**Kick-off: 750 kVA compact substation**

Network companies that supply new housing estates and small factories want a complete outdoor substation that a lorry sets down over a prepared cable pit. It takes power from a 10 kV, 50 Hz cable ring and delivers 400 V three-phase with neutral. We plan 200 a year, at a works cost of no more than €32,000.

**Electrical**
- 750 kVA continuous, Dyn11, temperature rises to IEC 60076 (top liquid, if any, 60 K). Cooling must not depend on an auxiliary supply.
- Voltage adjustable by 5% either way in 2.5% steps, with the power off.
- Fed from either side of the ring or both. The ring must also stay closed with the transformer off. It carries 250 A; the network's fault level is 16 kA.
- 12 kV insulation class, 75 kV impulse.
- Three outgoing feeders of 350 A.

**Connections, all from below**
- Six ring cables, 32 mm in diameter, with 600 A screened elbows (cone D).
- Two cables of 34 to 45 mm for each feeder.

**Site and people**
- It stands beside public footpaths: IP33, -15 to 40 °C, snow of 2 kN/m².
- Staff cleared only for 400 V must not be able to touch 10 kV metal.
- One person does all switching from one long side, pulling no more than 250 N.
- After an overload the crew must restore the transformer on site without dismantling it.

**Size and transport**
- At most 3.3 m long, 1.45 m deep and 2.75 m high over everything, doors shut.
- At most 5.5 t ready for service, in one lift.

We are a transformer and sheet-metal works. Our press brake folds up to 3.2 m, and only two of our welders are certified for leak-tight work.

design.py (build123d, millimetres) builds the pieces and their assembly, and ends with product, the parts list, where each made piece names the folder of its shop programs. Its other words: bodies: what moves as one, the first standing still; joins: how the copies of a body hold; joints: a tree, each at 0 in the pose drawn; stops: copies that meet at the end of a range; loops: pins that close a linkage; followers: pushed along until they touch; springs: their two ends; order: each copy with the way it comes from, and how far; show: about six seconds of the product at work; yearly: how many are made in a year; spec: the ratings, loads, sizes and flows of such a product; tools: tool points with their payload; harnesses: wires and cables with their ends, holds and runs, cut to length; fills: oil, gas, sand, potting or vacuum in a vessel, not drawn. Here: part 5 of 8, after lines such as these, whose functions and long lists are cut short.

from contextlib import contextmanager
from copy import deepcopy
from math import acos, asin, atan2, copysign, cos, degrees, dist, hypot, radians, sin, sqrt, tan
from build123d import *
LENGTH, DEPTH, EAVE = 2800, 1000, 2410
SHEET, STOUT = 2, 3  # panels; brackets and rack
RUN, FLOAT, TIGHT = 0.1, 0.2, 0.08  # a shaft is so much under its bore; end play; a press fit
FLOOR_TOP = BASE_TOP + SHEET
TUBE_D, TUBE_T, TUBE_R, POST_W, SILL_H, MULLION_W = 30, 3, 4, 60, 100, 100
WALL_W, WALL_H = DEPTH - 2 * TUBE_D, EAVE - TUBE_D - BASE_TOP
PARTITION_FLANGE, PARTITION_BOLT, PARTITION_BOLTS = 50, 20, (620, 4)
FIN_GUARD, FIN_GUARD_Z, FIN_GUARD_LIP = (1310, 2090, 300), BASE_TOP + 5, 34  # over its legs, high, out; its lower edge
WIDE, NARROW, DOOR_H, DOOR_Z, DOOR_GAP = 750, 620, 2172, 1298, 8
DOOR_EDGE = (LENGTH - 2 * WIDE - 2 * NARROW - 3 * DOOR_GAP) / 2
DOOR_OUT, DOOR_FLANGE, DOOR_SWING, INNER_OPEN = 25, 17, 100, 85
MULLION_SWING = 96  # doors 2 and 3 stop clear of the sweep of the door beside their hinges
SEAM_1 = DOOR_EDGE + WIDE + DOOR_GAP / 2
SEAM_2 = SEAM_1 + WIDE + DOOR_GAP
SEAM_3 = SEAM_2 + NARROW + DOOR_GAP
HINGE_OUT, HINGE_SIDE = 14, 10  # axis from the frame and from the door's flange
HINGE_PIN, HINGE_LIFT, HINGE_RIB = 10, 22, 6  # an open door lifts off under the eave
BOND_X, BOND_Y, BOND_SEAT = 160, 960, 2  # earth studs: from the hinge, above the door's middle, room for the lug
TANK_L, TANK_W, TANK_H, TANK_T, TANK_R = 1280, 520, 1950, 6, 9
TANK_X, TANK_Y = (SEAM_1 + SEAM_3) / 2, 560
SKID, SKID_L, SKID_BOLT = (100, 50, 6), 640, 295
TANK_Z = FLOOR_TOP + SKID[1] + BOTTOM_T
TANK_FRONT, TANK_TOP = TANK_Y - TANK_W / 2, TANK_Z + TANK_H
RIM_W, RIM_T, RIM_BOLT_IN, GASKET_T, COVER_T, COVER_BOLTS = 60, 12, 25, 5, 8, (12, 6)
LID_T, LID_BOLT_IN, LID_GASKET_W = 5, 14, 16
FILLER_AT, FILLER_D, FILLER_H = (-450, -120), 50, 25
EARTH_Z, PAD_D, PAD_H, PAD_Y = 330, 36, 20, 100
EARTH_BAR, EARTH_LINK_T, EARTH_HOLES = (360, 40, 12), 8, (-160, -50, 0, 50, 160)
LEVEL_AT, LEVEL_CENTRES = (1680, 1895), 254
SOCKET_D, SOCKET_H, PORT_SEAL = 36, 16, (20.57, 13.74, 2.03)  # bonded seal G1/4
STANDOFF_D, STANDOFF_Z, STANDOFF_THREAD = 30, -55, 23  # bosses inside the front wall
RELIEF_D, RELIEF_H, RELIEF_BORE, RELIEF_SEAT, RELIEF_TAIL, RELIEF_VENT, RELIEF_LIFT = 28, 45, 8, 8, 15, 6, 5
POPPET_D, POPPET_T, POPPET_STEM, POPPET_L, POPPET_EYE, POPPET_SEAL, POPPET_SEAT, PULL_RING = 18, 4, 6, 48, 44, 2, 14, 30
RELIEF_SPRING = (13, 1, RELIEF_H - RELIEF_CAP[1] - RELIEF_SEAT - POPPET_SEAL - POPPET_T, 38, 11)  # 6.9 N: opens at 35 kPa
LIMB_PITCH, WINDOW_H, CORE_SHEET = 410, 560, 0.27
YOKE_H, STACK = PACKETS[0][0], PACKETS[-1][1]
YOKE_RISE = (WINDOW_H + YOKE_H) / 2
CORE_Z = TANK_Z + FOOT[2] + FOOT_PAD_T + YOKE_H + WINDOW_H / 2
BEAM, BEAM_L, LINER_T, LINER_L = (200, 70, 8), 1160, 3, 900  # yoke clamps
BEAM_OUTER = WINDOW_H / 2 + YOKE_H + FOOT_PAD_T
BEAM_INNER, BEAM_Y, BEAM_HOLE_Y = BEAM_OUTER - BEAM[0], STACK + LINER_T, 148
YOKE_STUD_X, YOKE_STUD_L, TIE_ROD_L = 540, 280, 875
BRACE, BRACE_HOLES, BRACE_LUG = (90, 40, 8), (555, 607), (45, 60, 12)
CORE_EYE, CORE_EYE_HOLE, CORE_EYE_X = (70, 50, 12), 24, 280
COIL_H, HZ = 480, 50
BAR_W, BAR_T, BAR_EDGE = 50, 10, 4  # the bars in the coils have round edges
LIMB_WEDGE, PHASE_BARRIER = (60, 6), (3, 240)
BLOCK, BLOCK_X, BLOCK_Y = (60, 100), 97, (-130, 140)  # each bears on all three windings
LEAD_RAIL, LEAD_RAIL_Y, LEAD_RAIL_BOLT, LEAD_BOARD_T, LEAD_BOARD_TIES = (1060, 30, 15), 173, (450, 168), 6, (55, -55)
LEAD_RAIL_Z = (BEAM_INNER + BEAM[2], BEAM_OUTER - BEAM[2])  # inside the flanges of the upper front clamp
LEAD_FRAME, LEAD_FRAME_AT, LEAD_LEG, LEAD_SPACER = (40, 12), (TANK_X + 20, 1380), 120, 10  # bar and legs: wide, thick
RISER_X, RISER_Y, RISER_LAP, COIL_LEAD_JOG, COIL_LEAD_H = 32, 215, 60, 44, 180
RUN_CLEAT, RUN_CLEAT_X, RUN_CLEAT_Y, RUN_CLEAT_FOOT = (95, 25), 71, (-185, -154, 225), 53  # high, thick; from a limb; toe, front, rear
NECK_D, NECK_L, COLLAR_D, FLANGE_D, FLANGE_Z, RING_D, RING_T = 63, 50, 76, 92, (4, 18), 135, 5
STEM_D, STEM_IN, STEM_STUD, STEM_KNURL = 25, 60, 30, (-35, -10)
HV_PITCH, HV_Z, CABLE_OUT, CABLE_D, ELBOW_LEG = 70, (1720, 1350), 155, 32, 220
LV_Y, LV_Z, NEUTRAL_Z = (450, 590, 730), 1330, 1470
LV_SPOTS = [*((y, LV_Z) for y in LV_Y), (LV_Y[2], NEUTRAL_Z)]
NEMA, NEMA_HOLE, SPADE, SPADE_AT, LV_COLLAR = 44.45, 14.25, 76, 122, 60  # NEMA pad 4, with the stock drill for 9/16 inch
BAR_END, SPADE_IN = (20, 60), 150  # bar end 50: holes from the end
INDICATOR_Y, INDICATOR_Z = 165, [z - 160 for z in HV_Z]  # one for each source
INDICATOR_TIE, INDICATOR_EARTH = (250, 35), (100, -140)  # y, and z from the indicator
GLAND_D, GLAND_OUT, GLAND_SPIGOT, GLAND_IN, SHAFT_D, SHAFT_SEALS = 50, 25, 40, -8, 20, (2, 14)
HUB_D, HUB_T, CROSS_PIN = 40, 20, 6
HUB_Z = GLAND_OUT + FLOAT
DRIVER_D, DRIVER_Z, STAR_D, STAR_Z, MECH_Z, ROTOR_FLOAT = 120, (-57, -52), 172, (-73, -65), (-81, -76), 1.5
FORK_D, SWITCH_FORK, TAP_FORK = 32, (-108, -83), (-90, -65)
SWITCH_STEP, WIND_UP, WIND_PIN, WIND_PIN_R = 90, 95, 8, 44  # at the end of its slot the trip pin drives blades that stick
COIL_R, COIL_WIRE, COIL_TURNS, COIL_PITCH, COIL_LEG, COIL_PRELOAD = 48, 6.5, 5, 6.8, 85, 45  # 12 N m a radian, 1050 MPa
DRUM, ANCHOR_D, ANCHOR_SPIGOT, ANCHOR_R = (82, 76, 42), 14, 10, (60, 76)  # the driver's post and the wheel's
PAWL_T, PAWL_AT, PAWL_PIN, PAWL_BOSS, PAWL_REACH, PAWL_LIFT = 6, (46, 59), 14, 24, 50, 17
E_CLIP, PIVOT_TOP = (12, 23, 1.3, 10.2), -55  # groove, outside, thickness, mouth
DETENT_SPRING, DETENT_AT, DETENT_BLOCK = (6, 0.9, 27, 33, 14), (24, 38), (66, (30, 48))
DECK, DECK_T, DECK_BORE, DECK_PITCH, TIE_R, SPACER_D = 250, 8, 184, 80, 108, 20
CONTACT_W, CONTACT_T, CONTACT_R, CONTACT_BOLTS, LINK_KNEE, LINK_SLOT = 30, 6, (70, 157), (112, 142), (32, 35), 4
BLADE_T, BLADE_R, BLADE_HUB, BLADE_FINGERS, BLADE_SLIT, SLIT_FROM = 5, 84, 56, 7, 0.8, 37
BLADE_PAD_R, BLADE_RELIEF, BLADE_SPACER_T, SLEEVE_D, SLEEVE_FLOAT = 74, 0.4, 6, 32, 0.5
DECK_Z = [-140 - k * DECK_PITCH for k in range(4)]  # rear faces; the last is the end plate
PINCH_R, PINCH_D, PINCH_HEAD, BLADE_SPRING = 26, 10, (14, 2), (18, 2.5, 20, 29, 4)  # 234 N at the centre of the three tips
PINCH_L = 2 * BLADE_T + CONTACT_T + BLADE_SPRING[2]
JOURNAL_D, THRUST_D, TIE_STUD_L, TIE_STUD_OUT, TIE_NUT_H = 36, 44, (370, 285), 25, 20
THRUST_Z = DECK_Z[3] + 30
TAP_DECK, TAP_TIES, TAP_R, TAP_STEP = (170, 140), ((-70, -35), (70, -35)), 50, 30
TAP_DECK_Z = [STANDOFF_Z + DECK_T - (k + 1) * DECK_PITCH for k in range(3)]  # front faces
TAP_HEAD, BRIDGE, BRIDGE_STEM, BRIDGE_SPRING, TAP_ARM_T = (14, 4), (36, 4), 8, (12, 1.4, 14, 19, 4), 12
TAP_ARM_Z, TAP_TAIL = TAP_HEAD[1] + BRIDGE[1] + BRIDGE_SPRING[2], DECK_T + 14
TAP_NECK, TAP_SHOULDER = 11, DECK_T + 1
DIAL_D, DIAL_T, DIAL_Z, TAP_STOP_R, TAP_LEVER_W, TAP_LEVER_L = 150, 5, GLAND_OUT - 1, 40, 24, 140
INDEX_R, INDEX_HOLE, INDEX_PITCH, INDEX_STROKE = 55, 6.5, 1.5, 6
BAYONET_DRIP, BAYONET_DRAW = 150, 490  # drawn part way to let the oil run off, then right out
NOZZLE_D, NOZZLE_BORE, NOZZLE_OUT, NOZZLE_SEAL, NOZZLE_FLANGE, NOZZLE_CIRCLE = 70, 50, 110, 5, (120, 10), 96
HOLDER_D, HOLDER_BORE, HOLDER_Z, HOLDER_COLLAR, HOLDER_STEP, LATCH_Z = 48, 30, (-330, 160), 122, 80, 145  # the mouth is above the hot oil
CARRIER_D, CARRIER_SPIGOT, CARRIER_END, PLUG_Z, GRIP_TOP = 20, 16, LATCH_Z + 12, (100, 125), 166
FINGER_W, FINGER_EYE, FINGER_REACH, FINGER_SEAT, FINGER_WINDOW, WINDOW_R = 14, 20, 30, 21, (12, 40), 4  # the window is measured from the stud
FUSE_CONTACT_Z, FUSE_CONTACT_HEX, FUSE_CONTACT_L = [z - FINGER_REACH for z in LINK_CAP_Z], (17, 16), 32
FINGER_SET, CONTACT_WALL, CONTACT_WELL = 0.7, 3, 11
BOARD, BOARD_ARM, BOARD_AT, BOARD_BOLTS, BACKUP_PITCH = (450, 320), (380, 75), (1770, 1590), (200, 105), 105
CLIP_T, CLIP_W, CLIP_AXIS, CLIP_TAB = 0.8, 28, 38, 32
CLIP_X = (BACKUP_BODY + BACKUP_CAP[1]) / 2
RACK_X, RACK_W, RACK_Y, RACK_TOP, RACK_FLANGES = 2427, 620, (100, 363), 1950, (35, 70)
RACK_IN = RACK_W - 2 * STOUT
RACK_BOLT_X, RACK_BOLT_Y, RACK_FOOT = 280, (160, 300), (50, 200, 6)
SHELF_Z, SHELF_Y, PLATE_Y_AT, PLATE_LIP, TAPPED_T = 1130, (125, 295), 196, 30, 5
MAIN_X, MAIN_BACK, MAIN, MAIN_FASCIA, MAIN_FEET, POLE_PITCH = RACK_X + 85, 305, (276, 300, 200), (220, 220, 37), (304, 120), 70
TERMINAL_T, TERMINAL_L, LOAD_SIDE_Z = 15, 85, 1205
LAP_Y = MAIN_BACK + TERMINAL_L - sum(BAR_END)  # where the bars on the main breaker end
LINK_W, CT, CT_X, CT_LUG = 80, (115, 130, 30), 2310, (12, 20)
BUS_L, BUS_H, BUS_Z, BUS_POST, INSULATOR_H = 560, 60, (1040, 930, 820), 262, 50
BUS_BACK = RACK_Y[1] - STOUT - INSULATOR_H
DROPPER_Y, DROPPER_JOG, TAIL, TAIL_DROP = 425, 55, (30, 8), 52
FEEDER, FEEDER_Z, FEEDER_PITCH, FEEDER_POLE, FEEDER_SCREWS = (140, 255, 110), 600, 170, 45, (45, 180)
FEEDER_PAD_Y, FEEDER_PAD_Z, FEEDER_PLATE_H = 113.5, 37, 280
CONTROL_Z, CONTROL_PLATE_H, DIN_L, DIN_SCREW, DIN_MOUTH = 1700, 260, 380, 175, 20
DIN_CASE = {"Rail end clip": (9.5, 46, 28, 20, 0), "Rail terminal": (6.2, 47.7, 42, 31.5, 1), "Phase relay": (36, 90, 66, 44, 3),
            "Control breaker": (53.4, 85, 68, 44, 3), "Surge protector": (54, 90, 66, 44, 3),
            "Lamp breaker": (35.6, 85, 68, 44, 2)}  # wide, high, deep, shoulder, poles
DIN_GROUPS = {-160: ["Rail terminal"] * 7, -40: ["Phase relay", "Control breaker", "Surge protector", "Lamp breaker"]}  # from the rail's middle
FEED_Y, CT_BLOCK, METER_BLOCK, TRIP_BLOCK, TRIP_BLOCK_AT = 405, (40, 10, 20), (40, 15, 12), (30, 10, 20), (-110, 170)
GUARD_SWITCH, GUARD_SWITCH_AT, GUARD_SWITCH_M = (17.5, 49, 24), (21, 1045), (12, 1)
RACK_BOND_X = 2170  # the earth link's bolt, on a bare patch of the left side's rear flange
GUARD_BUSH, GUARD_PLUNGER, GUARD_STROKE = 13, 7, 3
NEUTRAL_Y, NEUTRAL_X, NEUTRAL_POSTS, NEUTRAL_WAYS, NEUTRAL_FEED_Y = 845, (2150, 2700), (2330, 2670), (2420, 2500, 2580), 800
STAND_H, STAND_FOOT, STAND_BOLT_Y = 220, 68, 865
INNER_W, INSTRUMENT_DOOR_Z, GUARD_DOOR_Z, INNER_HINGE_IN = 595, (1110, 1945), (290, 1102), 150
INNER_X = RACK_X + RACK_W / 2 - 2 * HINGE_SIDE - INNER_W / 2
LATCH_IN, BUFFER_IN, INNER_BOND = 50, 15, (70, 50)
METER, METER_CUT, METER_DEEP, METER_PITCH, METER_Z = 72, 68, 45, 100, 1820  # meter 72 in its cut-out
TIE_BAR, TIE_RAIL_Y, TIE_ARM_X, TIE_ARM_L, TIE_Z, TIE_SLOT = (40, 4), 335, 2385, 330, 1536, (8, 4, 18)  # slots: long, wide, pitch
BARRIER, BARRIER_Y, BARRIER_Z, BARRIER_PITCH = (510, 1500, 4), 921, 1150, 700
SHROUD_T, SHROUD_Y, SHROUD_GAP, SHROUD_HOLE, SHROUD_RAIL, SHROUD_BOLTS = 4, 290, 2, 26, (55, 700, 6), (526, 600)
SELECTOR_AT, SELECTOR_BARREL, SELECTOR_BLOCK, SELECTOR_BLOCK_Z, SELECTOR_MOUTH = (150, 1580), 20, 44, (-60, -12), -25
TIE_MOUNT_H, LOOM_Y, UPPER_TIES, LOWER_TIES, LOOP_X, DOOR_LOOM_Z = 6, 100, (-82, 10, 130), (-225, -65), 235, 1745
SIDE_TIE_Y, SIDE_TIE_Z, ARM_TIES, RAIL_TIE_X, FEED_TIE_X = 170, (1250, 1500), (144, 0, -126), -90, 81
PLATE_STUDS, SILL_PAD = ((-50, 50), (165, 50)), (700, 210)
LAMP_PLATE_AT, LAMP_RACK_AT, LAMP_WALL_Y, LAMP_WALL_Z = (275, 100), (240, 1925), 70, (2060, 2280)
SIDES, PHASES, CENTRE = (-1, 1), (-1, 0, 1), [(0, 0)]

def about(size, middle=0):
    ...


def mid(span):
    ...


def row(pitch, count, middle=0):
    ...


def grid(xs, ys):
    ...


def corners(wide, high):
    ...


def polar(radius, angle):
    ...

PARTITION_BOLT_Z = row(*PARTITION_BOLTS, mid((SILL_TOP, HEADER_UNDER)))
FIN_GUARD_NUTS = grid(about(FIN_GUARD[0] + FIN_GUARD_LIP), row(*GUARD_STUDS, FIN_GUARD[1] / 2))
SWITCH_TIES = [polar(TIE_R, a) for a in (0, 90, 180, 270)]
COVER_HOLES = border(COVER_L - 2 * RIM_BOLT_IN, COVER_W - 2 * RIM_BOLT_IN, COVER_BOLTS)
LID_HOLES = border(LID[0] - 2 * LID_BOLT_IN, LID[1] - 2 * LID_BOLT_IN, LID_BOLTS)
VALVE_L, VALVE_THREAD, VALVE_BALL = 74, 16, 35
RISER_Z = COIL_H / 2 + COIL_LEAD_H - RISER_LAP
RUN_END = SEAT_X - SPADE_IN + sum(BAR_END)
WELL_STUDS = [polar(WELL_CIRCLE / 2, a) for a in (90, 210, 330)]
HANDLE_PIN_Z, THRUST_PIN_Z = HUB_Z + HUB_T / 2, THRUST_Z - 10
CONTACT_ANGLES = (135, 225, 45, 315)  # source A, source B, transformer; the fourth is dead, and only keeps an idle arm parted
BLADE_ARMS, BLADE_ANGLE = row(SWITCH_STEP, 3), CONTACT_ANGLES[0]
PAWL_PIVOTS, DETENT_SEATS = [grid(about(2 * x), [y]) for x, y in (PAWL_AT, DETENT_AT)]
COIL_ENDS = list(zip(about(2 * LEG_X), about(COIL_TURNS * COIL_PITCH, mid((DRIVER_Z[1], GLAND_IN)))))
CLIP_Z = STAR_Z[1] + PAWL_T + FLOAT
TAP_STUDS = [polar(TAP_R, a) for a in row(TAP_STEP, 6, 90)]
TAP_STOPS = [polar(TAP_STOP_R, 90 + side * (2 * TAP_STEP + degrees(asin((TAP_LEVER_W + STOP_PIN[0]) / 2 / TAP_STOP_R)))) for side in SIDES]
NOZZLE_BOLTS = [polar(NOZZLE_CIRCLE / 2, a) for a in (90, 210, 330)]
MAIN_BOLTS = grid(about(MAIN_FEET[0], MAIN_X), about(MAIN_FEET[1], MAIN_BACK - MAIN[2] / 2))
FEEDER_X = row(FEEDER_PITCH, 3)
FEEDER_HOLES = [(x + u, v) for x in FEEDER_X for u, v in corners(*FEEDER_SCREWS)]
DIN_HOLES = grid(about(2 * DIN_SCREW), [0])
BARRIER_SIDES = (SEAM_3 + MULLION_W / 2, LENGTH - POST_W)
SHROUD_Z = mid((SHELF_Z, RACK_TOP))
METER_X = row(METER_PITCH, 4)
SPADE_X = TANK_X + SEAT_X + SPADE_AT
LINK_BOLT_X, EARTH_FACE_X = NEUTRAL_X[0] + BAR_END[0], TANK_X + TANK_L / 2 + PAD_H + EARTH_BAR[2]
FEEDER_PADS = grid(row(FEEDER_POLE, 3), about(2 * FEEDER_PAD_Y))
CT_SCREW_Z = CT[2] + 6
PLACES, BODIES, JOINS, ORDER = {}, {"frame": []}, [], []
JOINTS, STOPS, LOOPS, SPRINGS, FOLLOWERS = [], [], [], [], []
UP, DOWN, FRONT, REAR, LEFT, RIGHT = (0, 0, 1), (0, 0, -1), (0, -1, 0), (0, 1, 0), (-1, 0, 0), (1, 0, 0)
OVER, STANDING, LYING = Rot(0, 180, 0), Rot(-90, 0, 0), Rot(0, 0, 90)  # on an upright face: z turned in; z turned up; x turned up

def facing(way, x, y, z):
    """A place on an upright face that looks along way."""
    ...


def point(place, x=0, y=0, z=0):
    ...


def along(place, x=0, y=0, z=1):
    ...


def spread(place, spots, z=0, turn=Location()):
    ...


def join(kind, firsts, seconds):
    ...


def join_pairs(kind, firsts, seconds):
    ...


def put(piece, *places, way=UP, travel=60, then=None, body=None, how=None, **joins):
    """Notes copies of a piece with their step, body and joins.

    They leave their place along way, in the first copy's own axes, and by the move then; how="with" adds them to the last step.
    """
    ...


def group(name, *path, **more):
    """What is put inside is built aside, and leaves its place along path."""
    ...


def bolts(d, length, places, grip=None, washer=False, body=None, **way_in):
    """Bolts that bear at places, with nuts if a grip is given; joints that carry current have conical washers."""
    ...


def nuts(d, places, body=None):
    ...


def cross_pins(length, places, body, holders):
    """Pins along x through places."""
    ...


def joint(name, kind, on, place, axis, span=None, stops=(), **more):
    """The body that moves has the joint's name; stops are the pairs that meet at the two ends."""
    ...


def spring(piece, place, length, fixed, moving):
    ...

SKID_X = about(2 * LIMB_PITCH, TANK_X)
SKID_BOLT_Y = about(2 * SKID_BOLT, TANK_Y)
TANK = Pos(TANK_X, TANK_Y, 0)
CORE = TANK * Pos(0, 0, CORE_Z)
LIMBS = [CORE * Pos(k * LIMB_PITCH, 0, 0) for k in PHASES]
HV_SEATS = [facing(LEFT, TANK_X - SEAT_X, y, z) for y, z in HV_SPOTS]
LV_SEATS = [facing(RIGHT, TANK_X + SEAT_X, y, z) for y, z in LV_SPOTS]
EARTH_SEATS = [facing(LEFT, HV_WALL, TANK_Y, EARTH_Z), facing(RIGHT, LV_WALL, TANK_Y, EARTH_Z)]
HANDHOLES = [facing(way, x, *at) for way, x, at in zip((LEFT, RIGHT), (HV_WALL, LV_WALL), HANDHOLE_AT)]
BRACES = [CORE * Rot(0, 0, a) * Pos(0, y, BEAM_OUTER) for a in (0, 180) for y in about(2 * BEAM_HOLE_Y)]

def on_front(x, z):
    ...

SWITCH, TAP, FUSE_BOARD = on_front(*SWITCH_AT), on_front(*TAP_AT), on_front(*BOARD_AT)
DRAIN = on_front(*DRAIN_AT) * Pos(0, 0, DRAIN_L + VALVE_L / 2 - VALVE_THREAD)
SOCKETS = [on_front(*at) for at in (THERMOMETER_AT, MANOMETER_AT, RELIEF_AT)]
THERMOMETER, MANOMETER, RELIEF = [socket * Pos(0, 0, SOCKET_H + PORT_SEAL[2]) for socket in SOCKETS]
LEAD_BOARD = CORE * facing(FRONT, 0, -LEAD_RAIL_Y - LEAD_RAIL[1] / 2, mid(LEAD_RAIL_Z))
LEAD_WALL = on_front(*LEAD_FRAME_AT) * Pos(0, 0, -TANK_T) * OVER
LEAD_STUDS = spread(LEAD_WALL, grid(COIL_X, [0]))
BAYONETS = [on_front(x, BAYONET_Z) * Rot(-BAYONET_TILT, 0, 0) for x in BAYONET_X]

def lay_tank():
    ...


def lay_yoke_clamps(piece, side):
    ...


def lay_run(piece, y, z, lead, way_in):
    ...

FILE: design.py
def lay_core_and_coils():
    upright, foot, blocks = Rot(90, 0, 0), Pos(0, 0, -COIL_H / 2), grid(about(2 * BLOCK_X), BLOCK_Y)
    feet = put("Core foot", *[limb * Pos(0, 0, TANK_Z - CORE_Z) for limb in LIMBS[::2]])
    join_pairs("glue", put("Foot pad", *[limb * Pos(0, 0, -BEAM_OUTER) for limb in LIMBS[::2]]), feet)
    yoke = put("Core yoke", CORE * Pos(0, 0, -YOKE_RISE) * upright, way=REAR)
    limbs = put("Centre limb", CORE * upright, way=REAR, travel=150, glue=yoke)
    limbs += put("Outer limb", LIMBS[0] * upright * OVER, LIMBS[2] * upright, way=REAR, travel=250, glue=yoke)
    lay_yoke_clamps("Lower yoke clamp", -1)
    bolts(12, 20, spread(CORE, corners(2 * LIMB_PITCH, 2 * BEAM_HOLE_Y), BEAM[2] - BEAM_OUTER))
    lower = [put("Coil block", *spread(limb, blocks, -BEAM_INNER)) for limb in LIMBS]
    starts, finishes = [], []
    for phase, limb, under, core in zip("ABC", LIMBS, lower, (limbs[1], limbs[0], limbs[2])):
        with group(f"coil {phase}", (0, 0, 2 * YOKE_RISE)):
            inner, below = put("LV winding", limb * foot), dict(way=DOWN, travel=COIL_H)
            start, finish = [put(piece, limb * Pos(x, 0, COIL_H / 2), travel=COIL_H, weld=inner)[0]  # TIG, along the foil's end
                             for piece, x in (("Coil lead", RISER_X), ("Finish lead", -RISER_X))]
            put("Coil former", limb * foot, **below, glue=inner)
            layers = list(inner)
            for piece in ("Coil barrier", "HV inner winding", "Duct mat", "HV winding"):
                layers += put(piece, limb * foot, **below, glue=layers[-1:])
            join("glue", layers[-1:], under)
            put("Coil block", *spread(limb, blocks, COIL_H / 2), glue=layers[-1:])
        put("Limb wedge", *spread(limb * foot, grid([0], about(2 * STACK + LIMB_WEDGE[1]))), travel=2 * YOKE_RISE, glue=[core])
        starts.append(start)
        finishes.append(finish)
    put("Phase barrier", *[CORE * facing(RIGHT, x, 0, 0) * Pos(0, 0, -PHASE_BARRIER[0] / 2) for x in about(LIMB_PITCH)], way=REAR, travel=800, glue=yoke)
    put("Core yoke", CORE * Pos(0, 0, YOKE_RISE) * Rot(-90, 0, 0), way=FRONT, travel=250, glue=limbs)
    clamps = lay_yoke_clamps("Upper yoke clamp", 1)
    for y, clamp in zip(about(2 * BEAM_HOLE_Y), clamps):
        put("Lifting eye", *[CORE * facing(FRONT, x, y, BEAM_OUTER) for x in about(2 * CORE_EYE_X)], way=REAR, weld=[clamp])
    rails = []
    for z, turn in zip(LEAD_RAIL_Z, (Location(), OVER)):
        flange = CORE * Pos(0, 0, z) * turn
        rails += put("Lead rail", flange * Pos(0, -LEAD_RAIL_Y, 0), way=FRONT)
        put("Lead comb", flange, **({"way": REAR, "travel": 100} if rails[1:] else {"travel": 2 * RISER_LAP, "then": (0, 100, 0)}))
        bolts(8, 25, spread(flange, corners(2 * LEAD_RAIL_BOLT[0], 2 * LEAD_RAIL_BOLT[1]), LEAD_RAIL[2]))
    ties = corners(LIMB_PITCH, 2 * BEAM_HOLE_Y)
    put("Tie rod", *spread(CORE, ties, BEAM_OUTER + 24), travel=TIE_ROD_L)
    nuts(16, spread(CORE, ties, -BEAM_INNER - BEAM[2], OVER))
    nuts(16, spread(CORE, ties, BEAM_OUTER))
    put("Core brace", *[p * Pos(mid(BRACE_HOLES), 0, 0) for p in BRACES])
    bolts(12, 30, [p * Pos(BRACE_HOLES[0], 0, BRACE[2]) for p in BRACES])
    for end in (BRACES[:2], BRACES[2:]):
        put("Nut M12", *[p * Pos(BRACE_HOLES[0], 0, -BEAM[2]) * OVER for p in end], travel=20, then=along(end[0], BRACE[0], 0, 0))
    put("Lead board", LEAD_BOARD, glue=rails)
    cleats = [limb * Pos(RUN_CLEAT_X, 0, BEAM_OUTER) for limb in LIMBS]
    put("Run cleat", *[p * facing(RIGHT, 0, 0, 0) for p in cleats], way=REAR, travel=100)
    bolts(8, 60, [p for cleat in cleats for p in spread(cleat, grid([0], about(2 * LEAD_RAIL_BOLT[1])), RUN_CLEAT_FOOT)])
    for phase, limb, finish, (y, z) in zip("ABC", LIMBS, finishes, LV_SPOTS):
        lead = put(f"Riser {phase}", limb * Pos(-RISER_X, RISER_Y + BAR_T / 2, RISER_Z), way=REAR, travel=400, solder=[finish])
        lay_run(f"Run {phase}", y, z, lead, (BEAM_L, 0, 0))
    laps = [limb * Pos(RISER_X, RISER_Y + BAR_T / 2, RISER_Z) for limb in LIMBS]
    neutrals = put("Star riser", *laps[:2], way=REAR, travel=150) + put("Neutral riser", laps[2], way=REAR, travel=150)
    join_pairs("solder", neutrals, starts)
    put("Star bar", facing(REAR, TANK_X, TANK_Y + RISER_Y + BAR_T, NEUTRAL_Z - BAR_W), solder=neutrals)
    lay_run("Neutral run", *LV_SPOTS[3], neutrals[2:], (0, -RISER_LAP, 0))


def lay_bushings(kind, conductor, seats):
    for k, seat in enumerate(seats):
        with group(f"{kind} bushing {k + 1}", along(seat, z=SPADE_IN + 40)):
            metal = put(conductor, seat)
            resin = put(f"{kind} bushing", seat, way=DOWN, travel=300, overmould=metal)
            put("Bushing gasket", seat, way=DOWN, travel=SPADE_IN + 10, glue=resin)
    put("Bushing clamp", *[seat * Pos(0, 0, FLANGE_Z[1]) for seat in seats], travel=160)
    nuts(10, [p for seat in seats for p in spread(seat, WELL_STUDS, FLANGE_Z[1] + RING_T)])


def lay_shaft_seals(place, body):
    put("O-ring", *[place * Pos(0, 0, z) for z in SHAFT_SEALS], body=body)


def lay_blade(name, place, body):
    with group(name, along(SWITCH, z=-350)):
        blade = put("Switch blade", place, body=body)
        put("Arcing tip", *[place * Rot(0, 0, a) * Pos(BLADE_R, CONTACT_W / 2) for a in BLADE_ARMS], body=body, solder=blade)


def lay_switch_pole(k, rotor):
    """A deck of contacts between a pair of blades."""
    deck, inward = SWITCH * Pos(0, 0, DECK_Z[k]), dict(way=DOWN, travel=350, body=rotor)
    pair, seats = deck * Rot(0, 0, BLADE_ANGLE), [deck * Rot(0, 0, a) for a in CONTACT_ANGLES]
    pinch = pair * Pos(PINCH_R, 0, BLADE_T)
    inner, outer = [[polar(r, a) for a in CONTACT_ANGLES] for r in CONTACT_BOLTS]
    with group(f"front blade {k + 1} with its pin", along(SWITCH, z=-350)):
        lay_blade(f"front blade {k + 1}", pair, rotor)
        put("Pinch pin", pinch, body=rotor)
    put("Blade spacer", pair * Pos(0, 0, BLADE_RELIEF), **inward)
    with group(f"switch deck {k + 1}", along(SWITCH, z=-350)):
        join_pairs("solder", put("Fixed contact", *seats), put("Arcing shoe", *seats))
        put("Switch deck", deck)
        bolts(10, 30, spread(deck, inner + outer[3:], -CONTACT_T, OVER), CONTACT_T + DECK_T)
        bolts(10, 35, spread(deck, outer[2:3], -CONTACT_T, OVER), CONTACT_T + DECK_T, washer=True)
        for source in (0, 1):
            put(f"Ring link {'ABC'[k]}{source + 1}", Pos(point(HV_SEATS[2 * k + source], z=-STEM_IN)), way=REAR)
        bolts(10, 35, spread(deck, outer[:2], -2 * CONTACT_T, OVER), 2 * CONTACT_T + DECK_T, washer=True)
    lay_blade(f"rear blade {k + 1}", pair * Pos(0, 0, -CONTACT_T) * Rot(180, 0, 0), rotor)
    put("Blade spring", pinch * Pos(0, 0, -PINCH_L), **inward)
    nuts(8, [pinch * Pos(0, 0, -PINCH_L) * OVER], rotor)


def lay_load_switch():
    at = lambda z: SWITCH * Pos(0, 0, z)
    rotor, handle, inward = "load switch", "switch handle", dict(way=DOWN, travel=100)
    pawl_plane, pawls = at(STAR_Z[1] + PAWL_T / 2), {}
    with group("load switch", (0, 60, 0), (STANDOFF_D, 0, 0), (0, 0, 850)):
        with group("switch drive", along(SWITCH, z=100)):
            shaft = put("Switch shaft", SWITCH, body=handle)
            driver = put("Switch driver", SWITCH, way=DOWN, body=handle, weld=shaft)
            trip = put("Trip pin", at(DRIVER_Z[1]) * Pos(0, -WIND_PIN_R) * OVER, body=handle, weld=driver)
            put("Spring anchor", at(DRIVER_Z[1]) * Pos(0, -ANCHOR_R[0]), body=handle, weld=driver)
            put("Spring drum", at(DRIVER_Z[1]), travel=100, body=handle, weld=driver)
        coil_name = put("Switch spring", SWITCH, travel=100, body=handle)
        with group("star wheel", along(SWITCH, z=-80)):
            star = put("Star wheel", SWITCH, body=rotor)
            hub = put("Star hub", SWITCH, **inward, body=rotor, weld=star)
            put("Rotor anchor", at(STAR_Z[1]) * Pos(0, -ANCHOR_R[1]), body=rotor, weld=star)
            put("Pawl pivot", *spread(SWITCH, PAWL_PIVOTS), body=rotor, weld=star)
            put("Detent block", at(STAR_Z[1]), body=rotor, weld=star)
            for name, side in (("right pawl", pawl_plane), ("left pawl", pawl_plane * OVER)):
                spring("Detent spring", side * Pos(*DETENT_AT) * STANDING, DETENT_SPRING[2], rotor, name)
                pawls[name] = put("Switch pawl", side * Pos(*PAWL_AT), body=name, how={"from": along(SWITCH), "travel": 70})
            put("Pawl clip", *spread(SWITCH, PAWL_PIVOTS, CLIP_Z), way=LEFT, travel=E_CLIP[1], body=rotor)
        with group("mechanism plate", along(SWITCH, z=-60)):
            plate = put("Mechanism plate", SWITCH)
            latch = put("Latch ring", SWITCH, weld=plate)
            put("Hub bush", at(MECH_Z[0]), press=plate)
        rod = put("Rotor shaft", SWITCH, **inward, body=rotor)
        cross_pins(32, [at(mid(SWITCH_FORK))], rotor, hub)
        inward["travel"] = 350
        put("Long tie stud", *spread(SWITCH, SWITCH_TIES, DECK_Z[3] - TIE_STUD_OUT, OVER), travel=350)
        for k, z in enumerate(DECK_Z[:3]):
            put("Deck spacer" if k else "Front spacer", *spread(SWITCH, SWITCH_TIES, z + DECK_T), **inward)
            put("Phase sleeve" if k else "Front sleeve", at(z + BLADE_T), **inward, body=rotor)
            lay_switch_pole(k, rotor)
        put("Rear sleeve", at(THRUST_Z), **inward, body=rotor)
        put("Thrust collar", SWITCH, **inward, body=rotor)
        cross_pins(40, [at(THRUST_PIN_Z)], rotor, rod)
        put("Deck spacer", *spread(SWITCH, SWITCH_TIES, DECK_Z[3] + DECK_T), **inward)
        put("Switch end plate", at(DECK_Z[3]), **inward)
        lay_shaft_seals(SWITCH, handle)
    put("Tie nut", *spread(SWITCH, SWITCH_TIES, DECK_Z[3], OVER), travel=30)
    put("Switch handle", at(HUB_Z), body=handle)
    cross_pins(40, [at(HANDLE_PIN_Z)], handle, shaft)
    # The handle turns in the gland and drives the rotor through the spring; its joint gives the wind-up between the two
    joint(rotor, "hinge", "frame", SWITCH, DOWN, after={handle: WIND_UP}, holds_by=pawls["left pawl"] + latch)
    joint(handle, "hinge", rotor, SWITCH, DOWN, (-WIND_UP, WIND_UP), [trip + star] * 2)
    for (name, pawl), pivot in zip(pawls.items(), PLACES["Switch pawl"]):
        joint(name, "hinge", rotor, pivot, UP, (0, PAWL_LIFT), [pawl + latch])
        FOLLOWERS.append({"joint": name, "between": pawl + latch + trip, "toward": -1})
    tips = [point(SWITCH, x, -COIL_LEG, z) for x, z in COIL_ENDS]
    SPRINGS.append({"copy": coil_name[0], "from": [handle, tips[0]], "to": [rotor, tips[1]], "window": True})


def lay_tap_changer():
    at = lambda z, y=0: TAP * Pos(0, y, z)
    rotor, inward = "tap changer", dict(way=DOWN, travel=280)
    with group("tap changer", along(TAP, z=-70), (0, 0, 850)):
        shaft = put("Tap shaft", TAP, body=rotor)
        rod = put("Tap rod", TAP, way=DOWN, body=rotor)
        cross_pins(32, [at(mid(TAP_FORK))], rotor, shaft)
        for k, z in enumerate(TAP_DECK_Z):
            put("Tap arm", at(z + TAP_ARM_Z), **inward, body=rotor)
            cross_pins(40, [at(z + TAP_ARM_Z + TAP_ARM_T / 2)], rotor, rod)
            put("Bridge spring", at(z + TAP_HEAD[1] + BRIDGE[1], TAP_R), way=DOWN, body=rotor)
            put("Tap bridge", at(z + TAP_HEAD[1], TAP_R), way=DOWN, body=rotor)
            with group(f"tap deck {k + 1}", along(TAP, z=-280)):
                deck = put("Tap deck", at(z))
                put("Tap stud", *spread(TAP, TAP_STUDS, z), press=deck)
                put("Bus nut M6", *spread(TAP, TAP_STUDS, z - TAP_SHOULDER, OVER), travel=20)
            put("Deck spacer", *spread(TAP, TAP_TIES, z), way=FRONT)
        lay_shaft_seals(TAP, rotor)
        put("Short tie stud", *spread(TAP, TAP_TIES, TAP_DECK_Z[2] - DECK_T - TIE_STUD_OUT, OVER), travel=280)
    put("Tie nut", *spread(TAP, TAP_TIES, TAP_DECK_Z[2] - DECK_T, OVER), travel=30)
    handle = put("Tap handle", at(HUB_Z), body=rotor)
    cross_pins(40, [at(HANDLE_PIN_Z)], rotor, shaft)
    ends = put("Pin 8x20", *spread(TAP, TAP_STOPS, DIAL_Z - DIAL_T), press=["Tap dial-1"])
    index = at(HUB_Z + HUB_T, INDEX_R)
    put("Index body", index, body=rotor)
    plunger = put("Index plunger", index, body="tap lock", how="with")
    joint(rotor, "hinge", "frame", TAP, UP, (-2 * TAP_STEP, 2 * TAP_STEP), [handle + [pin] for pin in ends],
          after={"tap lock": INDEX_STROKE}, holds_by=plunger + ["Tap dial-1"])
    joint("tap lock", "slide", rotor, index, UP, (0, INDEX_STROKE))


def lay_backup_fuses():
    back = FUSE_BOARD * Pos(0, 0, STANDOFF_Z - DECK_T) * OVER
    with group("backup fuses", along(back, z=30), (0, 0, 800)):
        put("Fuse board", FUSE_BOARD * Pos(0, 0, STANDOFF_Z))
        for y in row(BACKUP_PITCH, 3):
            ends = [back * Pos(0, y, 0) * Rot(0, 0, a) * Pos(CLIP_X, 0, 0) for a in (0, 180)]
            clips = put("Fuse clip", *ends)
            bolts(8, 20, [end * Pos(0, 0, CLIP_T) for end in ends], CLIP_T + DECK_T)
            bolts(8, 25, [end * Pos(CLIP_TAB, 0, CLIP_T) for end in ends], CLIP_T + DECK_T, washer=True)
            put("Backup fuse", back * Pos(0, y, CLIP_AXIS), snap=clips)
            join_pairs("snap", put("Fuse bail", *ends), clips)
    bolts(10, 20, spread(back, corners(*BOARD_BOLTS)), travel=100)


def lay_bayonet(phase, place):
    draw, turn = f"fuse {phase} draw", f"fuse {phase} turn"
    put("Holder gasket", place * Pos(0, 0, NOZZLE_OUT))
    holder = put("Fuse holder", place, travel=BAYONET_DRAW)
    put("Holder clamp", place * Pos(0, 0, HOLDER_COLLAR))
    bolts(8, 25, spread(place, NOZZLE_BOLTS, HOLDER_COLLAR + RING_T))
    seats = [place * facing(RIGHT, FINGER_SEAT, 0, z) for z in FUSE_CONTACT_Z]
    put("Contact screw", *[seat * Pos(0, 0, -CONTACT_WALL) * OVER for seat in seats])
    put("Contact finger", *seats, travel=15)
    put("Fuse contact", *[seat * Pos(0, 0, CLIP_T) for seat in seats], travel=15)
    nuts(8, [seat * Pos(0, 0, CLIP_T + FUSE_CONTACT_HEX[1]) for seat in seats])
    with group(f"bayonet {phase}", along(place, z=BAYONET_DRAW), turn={"at": point(place), "axis": along(place), "angle": 90}):
        carrier = put("Fuse carrier", place, body=turn)
        plug = put("Fuse plug", place * Pos(0, 0, PLUG_Z[0]), body=draw)
        put("Fuse grip", place, body=turn)
        pin = cross_pins(50, [place * Pos(0, 0, LATCH_Z)], turn, carrier)
        put("Fuse link", place, way=DOWN, body=turn)
    joint(draw, "slide", "frame", place, UP, (0, BAYONET_DRAW), [carrier + holder], comes_out=True, holds_by="hand",
          after={"handle 2": 90, "door 2": MULLION_SWING, turn: 90})
    joint(turn, "hinge", draw, place * Pos(0, 0, mid(PLUG_Z)), UP, (0, 90), [pin + holder] * 2, holds_by=plug + carrier)


def lay_tank_fittings():
    put("Port seal", *[socket * Pos(0, 0, SOCKET_H) for socket in SOCKETS])
    put("Thermometer", THERMOMETER, travel=80)
    put("Pressure gauge", MANOMETER)
    put("Oil level gauge", on_front(*LEVEL_AT))
    nuts(12, spread(on_front(*LEVEL_AT), grid([0], about(LEVEL_CENTRES)), -TANK_T, OVER))
    valve = put("Drain valve", DRAIN) + put("Drain lever", DRAIN, body="drain", how="with")
    put("Screw plug", DRAIN * Pos(0, 0, VALVE_L / 2))
    joint("drain", "hinge", "frame", DRAIN, FRONT, (0, 90), holds_by=valve)
    disc = RELIEF * Pos(0, 0, RELIEF_SEAT + POPPET_SEAL)
    with group("relief valve", along(RELIEF, z=30)):
        poppet = put("Relief poppet", disc, body="relief")
        seal = put("Relief seal", RELIEF * Pos(0, 0, RELIEF_SEAT), way=DOWN, body="relief", glue=poppet)
        body = put("Relief body", RELIEF, way=DOWN)
        spring("Relief spring", disc * Pos(0, 0, POPPET_T), RELIEF_SPRING[2], "relief", "frame")
        cap = put("Relief cap", RELIEF * Pos(0, 0, RELIEF_H))
        put("Pull ring", disc * Pos(0, -PULL_RING / 2, POPPET_EYE), body="relief", how={"in_place": "opened"}, linked=poppet)
    joint("relief", "slide", "frame", RELIEF * Pos(0, 0, RELIEF_H), UP, (0, RELIEF_LIFT), [seal + body, poppet + cap])


def lay_cover():
    rim = TANK_TOP + RIM_T
    top = TANK * Pos(0, 0, rim + GASKET_T + COVER_T)
    put("Cover gasket", TANK * Pos(0, 0, rim))
    with group("tank cover", (0, 0, 100)):
        cover = put("Tank cover", top * Pos(0, 0, -COVER_T))
        put("Filler boss", top * Pos(*FILLER_AT), weld=cover)
        put("Lifting eye", *[top * facing(FRONT, side * CORE_EYE_X, side * BEAM_HOLE_Y, 0) for side in SIDES], way=REAR, weld=cover)
    bolts(12, 25, spread(top, COVER_HOLES))
    for k, handhole in enumerate(HANDHOLES, 1):
        put("Handhole gasket", handhole * Pos(0, 0, RIM_T), glue=[f"Handhole frame-{k}"])
        put("Lid stop", handhole * Pos(0, 0, RIM_T))
        put("Handhole lid", handhole * Pos(0, 0, RIM_T + GASKET_T))
        bolts(10, 20, spread(handhole, LID_HOLES, RIM_T + GASKET_T + LID_T))
    put("Screw plug", top * Pos(*FILLER_AT, FILLER_H))


def lay_transformer():
    with group("transformer", (0, 0, 200)):
        lay_tank()
        put("Lead spacer", *LEAD_STUDS)
        put("Lead frame", LEAD_WALL * Pos(0, 0, LEAD_SPACER), travel=TANK_W / 2, then=(0, 0, TANK_H))
        nuts(10, [p * Pos(0, 0, LEAD_SPACER + LEAD_FRAME[1]) for p in LEAD_STUDS])
        with group("core and coils", (0, 0, TANK_H + 50)):
            lay_core_and_coils()
        bolts(12, 20, [p * Pos(BRACE_HOLES[1], 0, BRACE[2]) for p in BRACES], travel=TANK_H)
        lay_bushings("LV", "LV spade", LV_SEATS)
        laps = [Pos(TANK_X + RUN_END - x, y, z + BAR_T / 2) for y, z in LV_SPOTS for x in BAR_END]
        bolts(12, 40, laps, washer=True, then=(0, -BAR_W, 0))
        lay_backup_fuses()
        lay_tap_changer()
        lay_load_switch()
        lay_bushings("HV", "HV stem", HV_SEATS)
        put("Bus nut M12", *[seat * Pos(0, 0, -STEM_IN - CONTACT_T) * OVER for seat in HV_SEATS], travel=STEM_STUD, then=(0, HV_PITCH / 2, 0))
        for phase, place in zip("ABC", BAYONETS):
            lay_bayonet(phase, place)
        lay_tank_fittings()
        lay_cover()
        for seat in EARTH_SEATS:
            put("Earth bar", seat * Pos(0, 0, PAD_H))
            bolts(12, 30, spread(seat, grid(about(2 * PAD_Y), [0]), PAD_H + EARTH_BAR[2]), washer=True)
        bolts(12, 25, spread(EARTH_SEATS[0], grid(EARTH_HOLES, [0]), PAD_H + EARTH_BAR[2]), washer=True)  # the middle one takes the site's earth
    for y in SKID_BOLT_Y:
        bolts(16, 30, spread(Pos(), grid(SKID_X, [y]), FLOOR_TOP + SKID[2]))


# ---------------------------------------------------------------- layout: LV rack
MAIN_PLACE = facing(FRONT, MAIN_X, MAIN_BACK, SHELF_Z)
DIN_FACE = facing(FRONT, RACK_X, PLATE_Y_AT - 7.5, CONTROL_Z)
RACK_BOND, PAST_FLANGE = facing(REAR, RACK_BOND_X, RACK_Y[1], EARTH_Z), (50, 0, 0)
FEED_SCREWS = spread(Pos(), grid(row(POLE_PITCH, 3, MAIN_X), [FEED_Y]), LV_Z + 1.5 * BAR_T)

NEUTRAL_SCREW = Pos(SPADE_X, NEUTRAL_FEED_Y, NEUTRAL_Z + 1.5 * BAR_T)
MOUNTS, STUDS = {}, {}  # tie mounts and earth studs, by what they serve
CT_PLACES = [facing(RIGHT, CT_X, y, LV_Z + BAR_T) for y in LV_Y]


def lay_guard_switch(name, place, door, then=None):
    """The shut door holds the plunger in: its NO contact is then closed, and its NC contact open."""
    put("Guard switch", place, way=DOWN, travel=30, then=then)
    plunger = put("Guard plunger", place, body=name, how="with")
    put("Switch nut", place)
    joint(name, "slide", "frame", place * Pos(0, 0, GUARD_BUSH), UP, (0, GUARD_STROKE))
    FOLLOWERS.append({"joint": name, "between": [*plunger, door], "toward": 1})


def lay_rack():
    feeders, control = facing(FRONT, RACK_X, PLATE_Y_AT, FEEDER_Z), facing(FRONT, RACK_X, PLATE_Y_AT, CONTROL_Z)
    poles, shroud = row(POLE_PITCH, 3, MAIN_X), facing(FRONT, RACK_X, SHROUD_Y, SHROUD_Z)
    laps = grid(poles, [LAP_Y + v for v in BAR_END])
    feet = [Pos(RACK_X, mid(RACK_BOLT_Y), FLOOR_TOP) * Rot(0, 0, a) * Pos((RACK_IN - RACK_FOOT[0]) / 2, 0, 0) for a in (180, 0)]
    with group("LV rack", (0, 0, 10), (0, -450, 0)):
        left = put("Left rack side", Pos(RACK_X - RACK_W / 2, 0, 0))
        plates = put("Breaker shelf", Pos(RACK_X, mid(SHELF_Y), SHELF_Z), way=RIGHT, weld=left)
        plates += put("Feeder plate", feeders, way=RIGHT, weld=left) + put("Control plate", control, way=RIGHT, weld=left)
        tie_rail = put("Tie rail", Pos(RACK_X, TIE_RAIL_Y, TIE_Z), way=RIGHT, weld=left)
        put("Tie arm", Pos(TIE_ARM_X, TIE_RAIL_Y + (TIE_BAR[0] + TIE_ARM_L) / 2, TIE_Z) * Rot(0, 0, 90), weld=tie_rail)
        right = put("Right rack side", Pos(RACK_X + RACK_W / 2, 0, 0), way=RIGHT, travel=100, weld=plates + tie_rail)
        join_pairs("weld", put("Rack foot", *feet), left + right)
        rails = [shroud * Rot(0, 0, a) * Pos((RACK_IN - SHROUD_RAIL[0]) / 2, 0, -SHROUD_RAIL[2]) for a in (180, 0)]
        join_pairs("weld", put("Shroud rail", *rails, way=FRONT, travel=RACK_TOP - SHELF_Z), left + right)
        for door, span in (("instrument door", INSTRUMENT_DOOR_Z), ("guard door", GUARD_DOOR_Z)):
            put("Hinge pin", *[p * Rot(0, 0, 90) for p in inner_hinges(span)], way=LEFT, weld=right)
            lay_earth_stud(door, facing(LEFT, RACK_X + RACK_IN / 2, RACK_Y[0] + INNER_BOND[0], span[1] - INNER_BOND[1]), right)
        for place in spread(control, PLATE_STUDS):
            lay_earth_stud("control plate", place, plates[2:])
        lay_mounts("trip", [facing(RIGHT, RACK_X - RACK_IN / 2, SIDE_TIE_Y, z) for z in SIDE_TIE_Z], left)
        lay_mounts("trip", spread(control, grid(LOWER_TIES, [-LOOM_Y]), 0, LYING), plates[2:])
        lay_mounts("control", [*spread(control, grid(UPPER_TIES, [LOOM_Y]), 0, LYING), control * Pos(LOOP_X, 0, 0)], plates[2:])
        lay_mounts("lamp", [control * Pos(*LAMP_PLATE_AT)], plates[2:])
        lay_mounts("lamp", [facing(LEFT, RACK_X + RACK_IN / 2, *LAMP_RACK_AT)], right)
        guard = facing(FRONT, RACK_X - RACK_W / 2, RACK_Y[0], 0) * Pos(*GUARD_SWITCH_AT)
        lay_guard_switch("interlock", guard, "Guard door-1", PAST_FLANGE)
        posts = [facing(FRONT, x, RACK_Y[1] - STOUT, z) for z in BUS_Z for x in about(2 * BUS_POST, RACK_X)]
        for side, column in zip(SIDES, (posts[::2], posts[1::2])):
            put("Bus insulator", *column, travel=5, then=(-side * BUS_POST / 2, 0, 0))
        bolts(10, 16, [p * Pos(0, 0, -STOUT) * OVER for p in posts])
        for phase, z in zip("CBA", BUS_Z[::-1]):
            put(f"Busbar {phase}", facing(FRONT, RACK_X, BUS_BACK, z), way=REAR, travel=RACK_TOP)
        bolts(10, 25, [p * Pos(0, 0, INSULATOR_H + BAR_T) for p in posts])
        put("Main breaker", MAIN_PLACE, travel=350)
        put("Main terminal", *[Pos(x, MAIN_BACK, z) for z in (LV_Z + BAR_T / 2 - TERMINAL_T, LOAD_SIDE_Z) for x in poles], how="with")
        bolts(8, 20, spread(Pos(), MAIN_BOLTS, SHELF_Z + 5), 5 + STOUT)
        for x in FEEDER_X:
            put("Feeder breaker", feeders * Pos(x, 0, 0), travel=150)
            put("Feeder pads", feeders * Pos(x, 0, 0), how="with")
        put("Breaker screw", *spread(feeders, FEEDER_HOLES, FEEDER[2]), travel=130)
        for k, phase, z, x in zip(PHASES, "ABC", BUS_Z, poles):
            face = facing(FRONT, RACK_X, BUS_BACK - BAR_T, z)
            tails = row(FEEDER_PITCH, 3, k * FEEDER_POLE)
            put(f"Dropper {phase}", Pos(x, 0, 0), way=REAR, travel=120)
            bolts(12, 40, [face * Pos(x - RACK_X, 0, 0)], 2 * BAR_T, washer=True)
            put(f"Tail {phase}", *[Pos(RACK_X + u, 0, 0) for u in tails], way=FRONT, travel=220)
            bolts(10, 35, spread(face, grid(tails, [0]), TAIL[1]), TAIL[1] + BAR_T, washer=True)
        bolts(12, 25, spread(Pos(), laps, LOAD_SIDE_Z - BAR_T, OVER), washer=True, then=(-3 * POLE_PITCH, 0, 0))
        bolts(10, 20, [feeders * Pos(x + u, v, FEEDER_PAD_Z + TAIL[1] * (v > 0)) for x in FEEDER_X for u, v in FEEDER_PADS], washer=True)
        with group("control rail", (0, -150, 0)):
            rail = put("DIN rail", control)
            for x, devices in DIN_GROUPS.items():
                for piece in ("Rail end clip", *devices, "Rail end clip"):
                    wide = DIN_CASE[piece][0]
                    put(piece, DIN_FACE * Pos(x + wide / 2, 0, 0), way=RIGHT, travel=DIN_L, clamp=[] if piece in devices else rail)
                    x += wide
        bolts(5, 10, spread(control, DIN_HOLES, 1))
        put("Front shroud", shroud, way=REAR, travel=RACK_TOP - SHELF_Z)
        bolts(6, 12, spread(shroud, corners(*SHROUD_BOLTS), SHROUD_T))
    for side in SIDES:
        bolts(8, 20, spread(Pos(), grid([RACK_X + side * RACK_BOLT_X], RACK_BOLT_Y), FLOOR_TOP + RACK_FOOT[2]), then=(-side * 25, 0, 0))
    put("Rack link", Pos(EARTH_FACE_X, RACK_Y[1], EARTH_Z))
    bolts(12, 30, [RACK_BOND * Pos(0, 0, EARTH_LINK_T)], washer=True)
    put("Nut M12", RACK_BOND * Pos(0, 0, -STOUT) * OVER, travel=25, then=PAST_FLANGE)
    bolts(12, 25, [facing(RIGHT, EARTH_FACE_X + EARTH_LINK_T, TANK_Y + EARTH_HOLES[0], EARTH_Z)], washer=True)
    for phase, y, window in zip("ABC", LV_Y, CT_PLACES):
        with group(f"incomer {phase}", (0, 0, 30)):
            put(f"Incomer {phase}", Pos(SPADE_X, y, LV_Z + BAR_T / 2))
            put("Current transformer", window, way=DOWN, travel=180)
            for turn in (0, 180):
                put("CT screw", window * Rot(0, 0, turn) * Pos(0, BAR_T / 2 + 20, CT_SCREW_Z) * Rot(-90, 0, 0), travel=20)
    bolts(12, 25, spread(Pos(), laps, LV_Z + 1.5 * BAR_T), washer=True)
    bolts(12, 40, [p for y in LV_Y for p in spread(Pos(SPADE_X, y, LV_Z), corners(NEMA, NEMA), 1.5 * BAR_T)], 2 * BAR_T, washer=True)
    put("Tap fuse", *FEED_SCREWS)


def lay_neutral():
    stand_y, face = NEUTRAL_Y + BAR_T + INSULATOR_H, facing(FRONT, 0, NEUTRAL_Y, EARTH_Z)
    put("Neutral stand", Pos(RACK_X, stand_y, FLOOR_TOP))
    bolts(8, 16, spread(Pos(), grid(about(2 * RACK_BOLT_X, RACK_X), [STAND_BOLT_Y]), FLOOR_TOP + STOUT))
    posts = [facing(FRONT, x, stand_y, EARTH_Z) for x in NEUTRAL_POSTS]
    put("Bus insulator", *posts)
    bolts(10, 16, [p * Pos(0, 0, -STOUT) * OVER for p in posts])
    with group("neutral bar", (0, 0, 100)):
        put("Neutral bar", face * Pos(RACK_X, 0, 0))
        put("Earth link", Pos(EARTH_FACE_X, NEUTRAL_Y, EARTH_Z))
        bolts(12, 35, [face * Pos(LINK_BOLT_X, 0, -BAR_T) * OVER], BAR_T + EARTH_LINK_T, washer=True)
        bolts(12, 35, spread(face, grid(NEUTRAL_WAYS, [0])), BAR_T, washer=True)
    bolts(10, 25, spread(face, grid(NEUTRAL_POSTS, [0])))
    bolts(12, 25, [facing(RIGHT, EARTH_FACE_X + EARTH_LINK_T, TANK_Y + EARTH_HOLES[-1], EARTH_Z)], washer=True)
    put("Neutral dropper", Pos(SPADE_X, 0, 0))
    bolts(12, 40, spread(face, grid(about(NEMA, SPADE_X), [0]), BAR_T), 2 * BAR_T, washer=True)
    bolts(12, 40, spread(Pos(SPADE_X, LV_Y[2], NEUTRAL_Z), corners(NEMA, NEMA), 1.5 * BAR_T), 2 * BAR_T, washer=True)
    bolts(6, 12, [NEUTRAL_SCREW])


def inner_hinges(span):
    return [Pos(INNER_X + INNER_W / 2 + HINGE_SIDE, RACK_Y[0] - HINGE_OUT, z) for z in (span[0] + INNER_HINGE_IN, span[1] - INNER_HINGE_IN)]


def lay_earth_stud(serves, place, on, body=None):
    STUDS.setdefault(serves, []).extend(put("Earth stud", place, body=body, weld=on))
    put("Nut M6", place * Pos(0, 0, BOND_SEAT), body=body)


def lay_mounts(serves, places, on, body=None):
    MOUNTS.setdefault(serves, []).extend(put("Tie mount", *places, body=body, glue=on))


def lay_tongue(place, body, then=None):
    put("Lock tongue", place, way=DOWN, travel=STOUT + FLOAT, then=then, body=body)
    bolts(5, 10, [place * Pos(0, 0, -STOUT) * OVER], body=body)


LV_DOORS_OPEN = {"handle 4": 90, "door 4": DOOR_SWING, "door 3": MULLION_SWING}
INNER_FACE = facing(FRONT, INNER_X, RACK_Y[0] - DOOR_OUT, 0)


def lay_inner_door(piece, span, meters=False):
    name, face, hinges = piece.lower(), INNER_FACE * Pos(0, mid(span), 0), inner_hinges(span)
    latch, catch = face * Pos(LATCH_IN - INNER_W / 2, 0, 0), f"{name} latch"
    with group(name, (0, 0, HINGE_LIFT + 1), (0, -60, 0), turn={"at": point(hinges[0]), "axis": list(UP), "angle": 45}):
        leaf = put(piece, face, body=name)
        put("Hinge barrel", *[p * Rot(0, 0, 180) for p in hinges], way=LEFT, body=name, weld=leaf)
        lay_earth_stud(name, INNER_FACE * Pos(INNER_W / 2 - INNER_BOND[0], span[1] - INNER_BOND[1], -SHEET) * OVER, leaf, name)
        buffers = put("Door buffer", *spread(face, grid([BUFFER_IN - INNER_W / 2], about(INNER_W)), -SHEET, OVER), body=name, glue=leaf)
        pair = put("Latch body", latch, body=name) + put("Latch knob", latch, body=catch, how="with")
        put("Lock nut", latch * Pos(0, 0, -SHEET) * OVER, body=name)
        if meters:
            put("Ammeter", *spread(INNER_FACE, grid(METER_X[:3], [METER_Z])), body=name, snap=leaf)
            put("Voltmeter", INNER_FACE * Pos(METER_X[3], METER_Z, 0), body=name, snap=leaf)
            under = spread(INNER_FACE, [(x + METER_PITCH / 2, DOOR_LOOM_Z) for x in METER_X], -SHEET, OVER * LYING)
            lay_mounts("meters", [*under, INNER_FACE * Pos(LOOP_X, CONTROL_Z, -SHEET) * OVER], leaf, name)
            selector = INNER_FACE * Pos(*SELECTOR_AT)
            switch = put("Selector switch", selector, body=name) + put("Selector knob", selector, body="selector", how="with")
            put("Lock nut", selector * Pos(0, 0, -SHEET) * OVER, body=name)
            put("Selector block", selector, way=DOWN, body=name, snap=switch[:1])
    lay_tongue(latch * Pos(0, 0, -DOOR_OUT - STOUT) * Rot(0, 0, 180), catch, (LATCH_IN, 0, LATCH_IN) if meters else (LATCH_IN / 2, 0, 4 * LATCH_IN))
    # It opens until its face meets the rounded corner of the front right post.
    x, y = LENGTH - POST_W + TUBE_R - hinges[0].position.X, hinges[0].position.Y - TUBE_R
    swing = round(degrees(atan2(x, y) + acos((DOOR_OUT - HINGE_OUT + TUBE_R) / hypot(x, y))), 1)
    joint(name, "hinge", "frame", hinges[0], UP, (0, swing), [[buffers[0], "Left rack side-1"], leaf + ["Corner post-2"]], after={**LV_DOORS_OPEN, catch: 90})
    joint(catch, "hinge", name, latch, UP, (0, 90), holds_by=pair)
    if meters:
        joint("selector", "hinge", name, selector, DOWN, (0, 135), holds_by=switch)


# ---------------------------------------------------------------- layout: housing, doors and roof
FRONT_SILL = ["Front sill-1", "Front header-1"]
DOORS = {  # leaf, side, middle, width, hand, then the post, sill and header that it hangs on
    "1": ("Cable door", FRONT, DOOR_EDGE + WIDE / 2, WIDE, -1, ["Corner post-1", *FRONT_SILL]),
    "2": ("Operating door", FRONT, mid((SEAM_1, SEAM_2)), WIDE, -1, ["Mullion-1", *FRONT_SILL]),
    "3": ("LV passive door", FRONT, mid((SEAM_2, SEAM_3)), NARROW, -1, ["Mullion-2", *FRONT_SILL]),
    "4": ("LV active door", FRONT, LENGTH - DOOR_EDGE - NARROW / 2, NARROW, 1, ["Corner post-2", *FRONT_SILL]),
    "5": ("HV rear door", REAR, DOOR_EDGE + WIDE / 2, WIDE, 1, ["Corner post-3", "HV rear sill-1", "Rear header-1"]),
    "6": ("LV rear door", REAR, LENGTH - DOOR_EDGE - NARROW / 2, NARROW, -1, ["Corner post-4", "LV rear sill-1", "Rear header-1"]),
}
HV_KEYED = ("1", "2", "5")  # the cable and operating bays: 400 V staff have no key to them
SWINGS = {number: MULLION_SWING if frame[0].startswith("Mullion") else DOOR_SWING for number, (*_, frame) in DOORS.items()}
BULKHEAD_X = SEAM_1 + MULLION_W / 2 - SHEET
INDICATOR_BOLTS = [facing(LEFT, BULKHEAD_X - SHEET, INDICATOR_EARTH[0], z + INDICATOR_EARTH[1]) for z in INDICATOR_Z]
BARRIER_FACE = facing(REAR, mid(BARRIER_SIDES), BARRIER_Y, BARRIER_Z)
HOUSING_BOND = facing(FRONT, SILL_PAD[0], DEPTH - TUBE_D, SILL_PAD[1])
FIN_GUARD_SEATS = [[facing(REAR, TANK_X + x, DEPTH, FIN_GUARD_Z + z) for x, z in FIN_GUARD_NUTS if side * x > 0] for side in SIDES]
MULLION_NUTS = [[facing(way, x + side * PARTITION_BOLT, DEPTH / 2 - way[1] * WALL_W / 2, z) for z in PARTITION_BOLT_Z]
                for way, x, side in ((REAR, SEAM_1, 1), (REAR, SEAM_2, 1), (FRONT, SEAM_1, 1), (FRONT, SEAM_3, -1))]
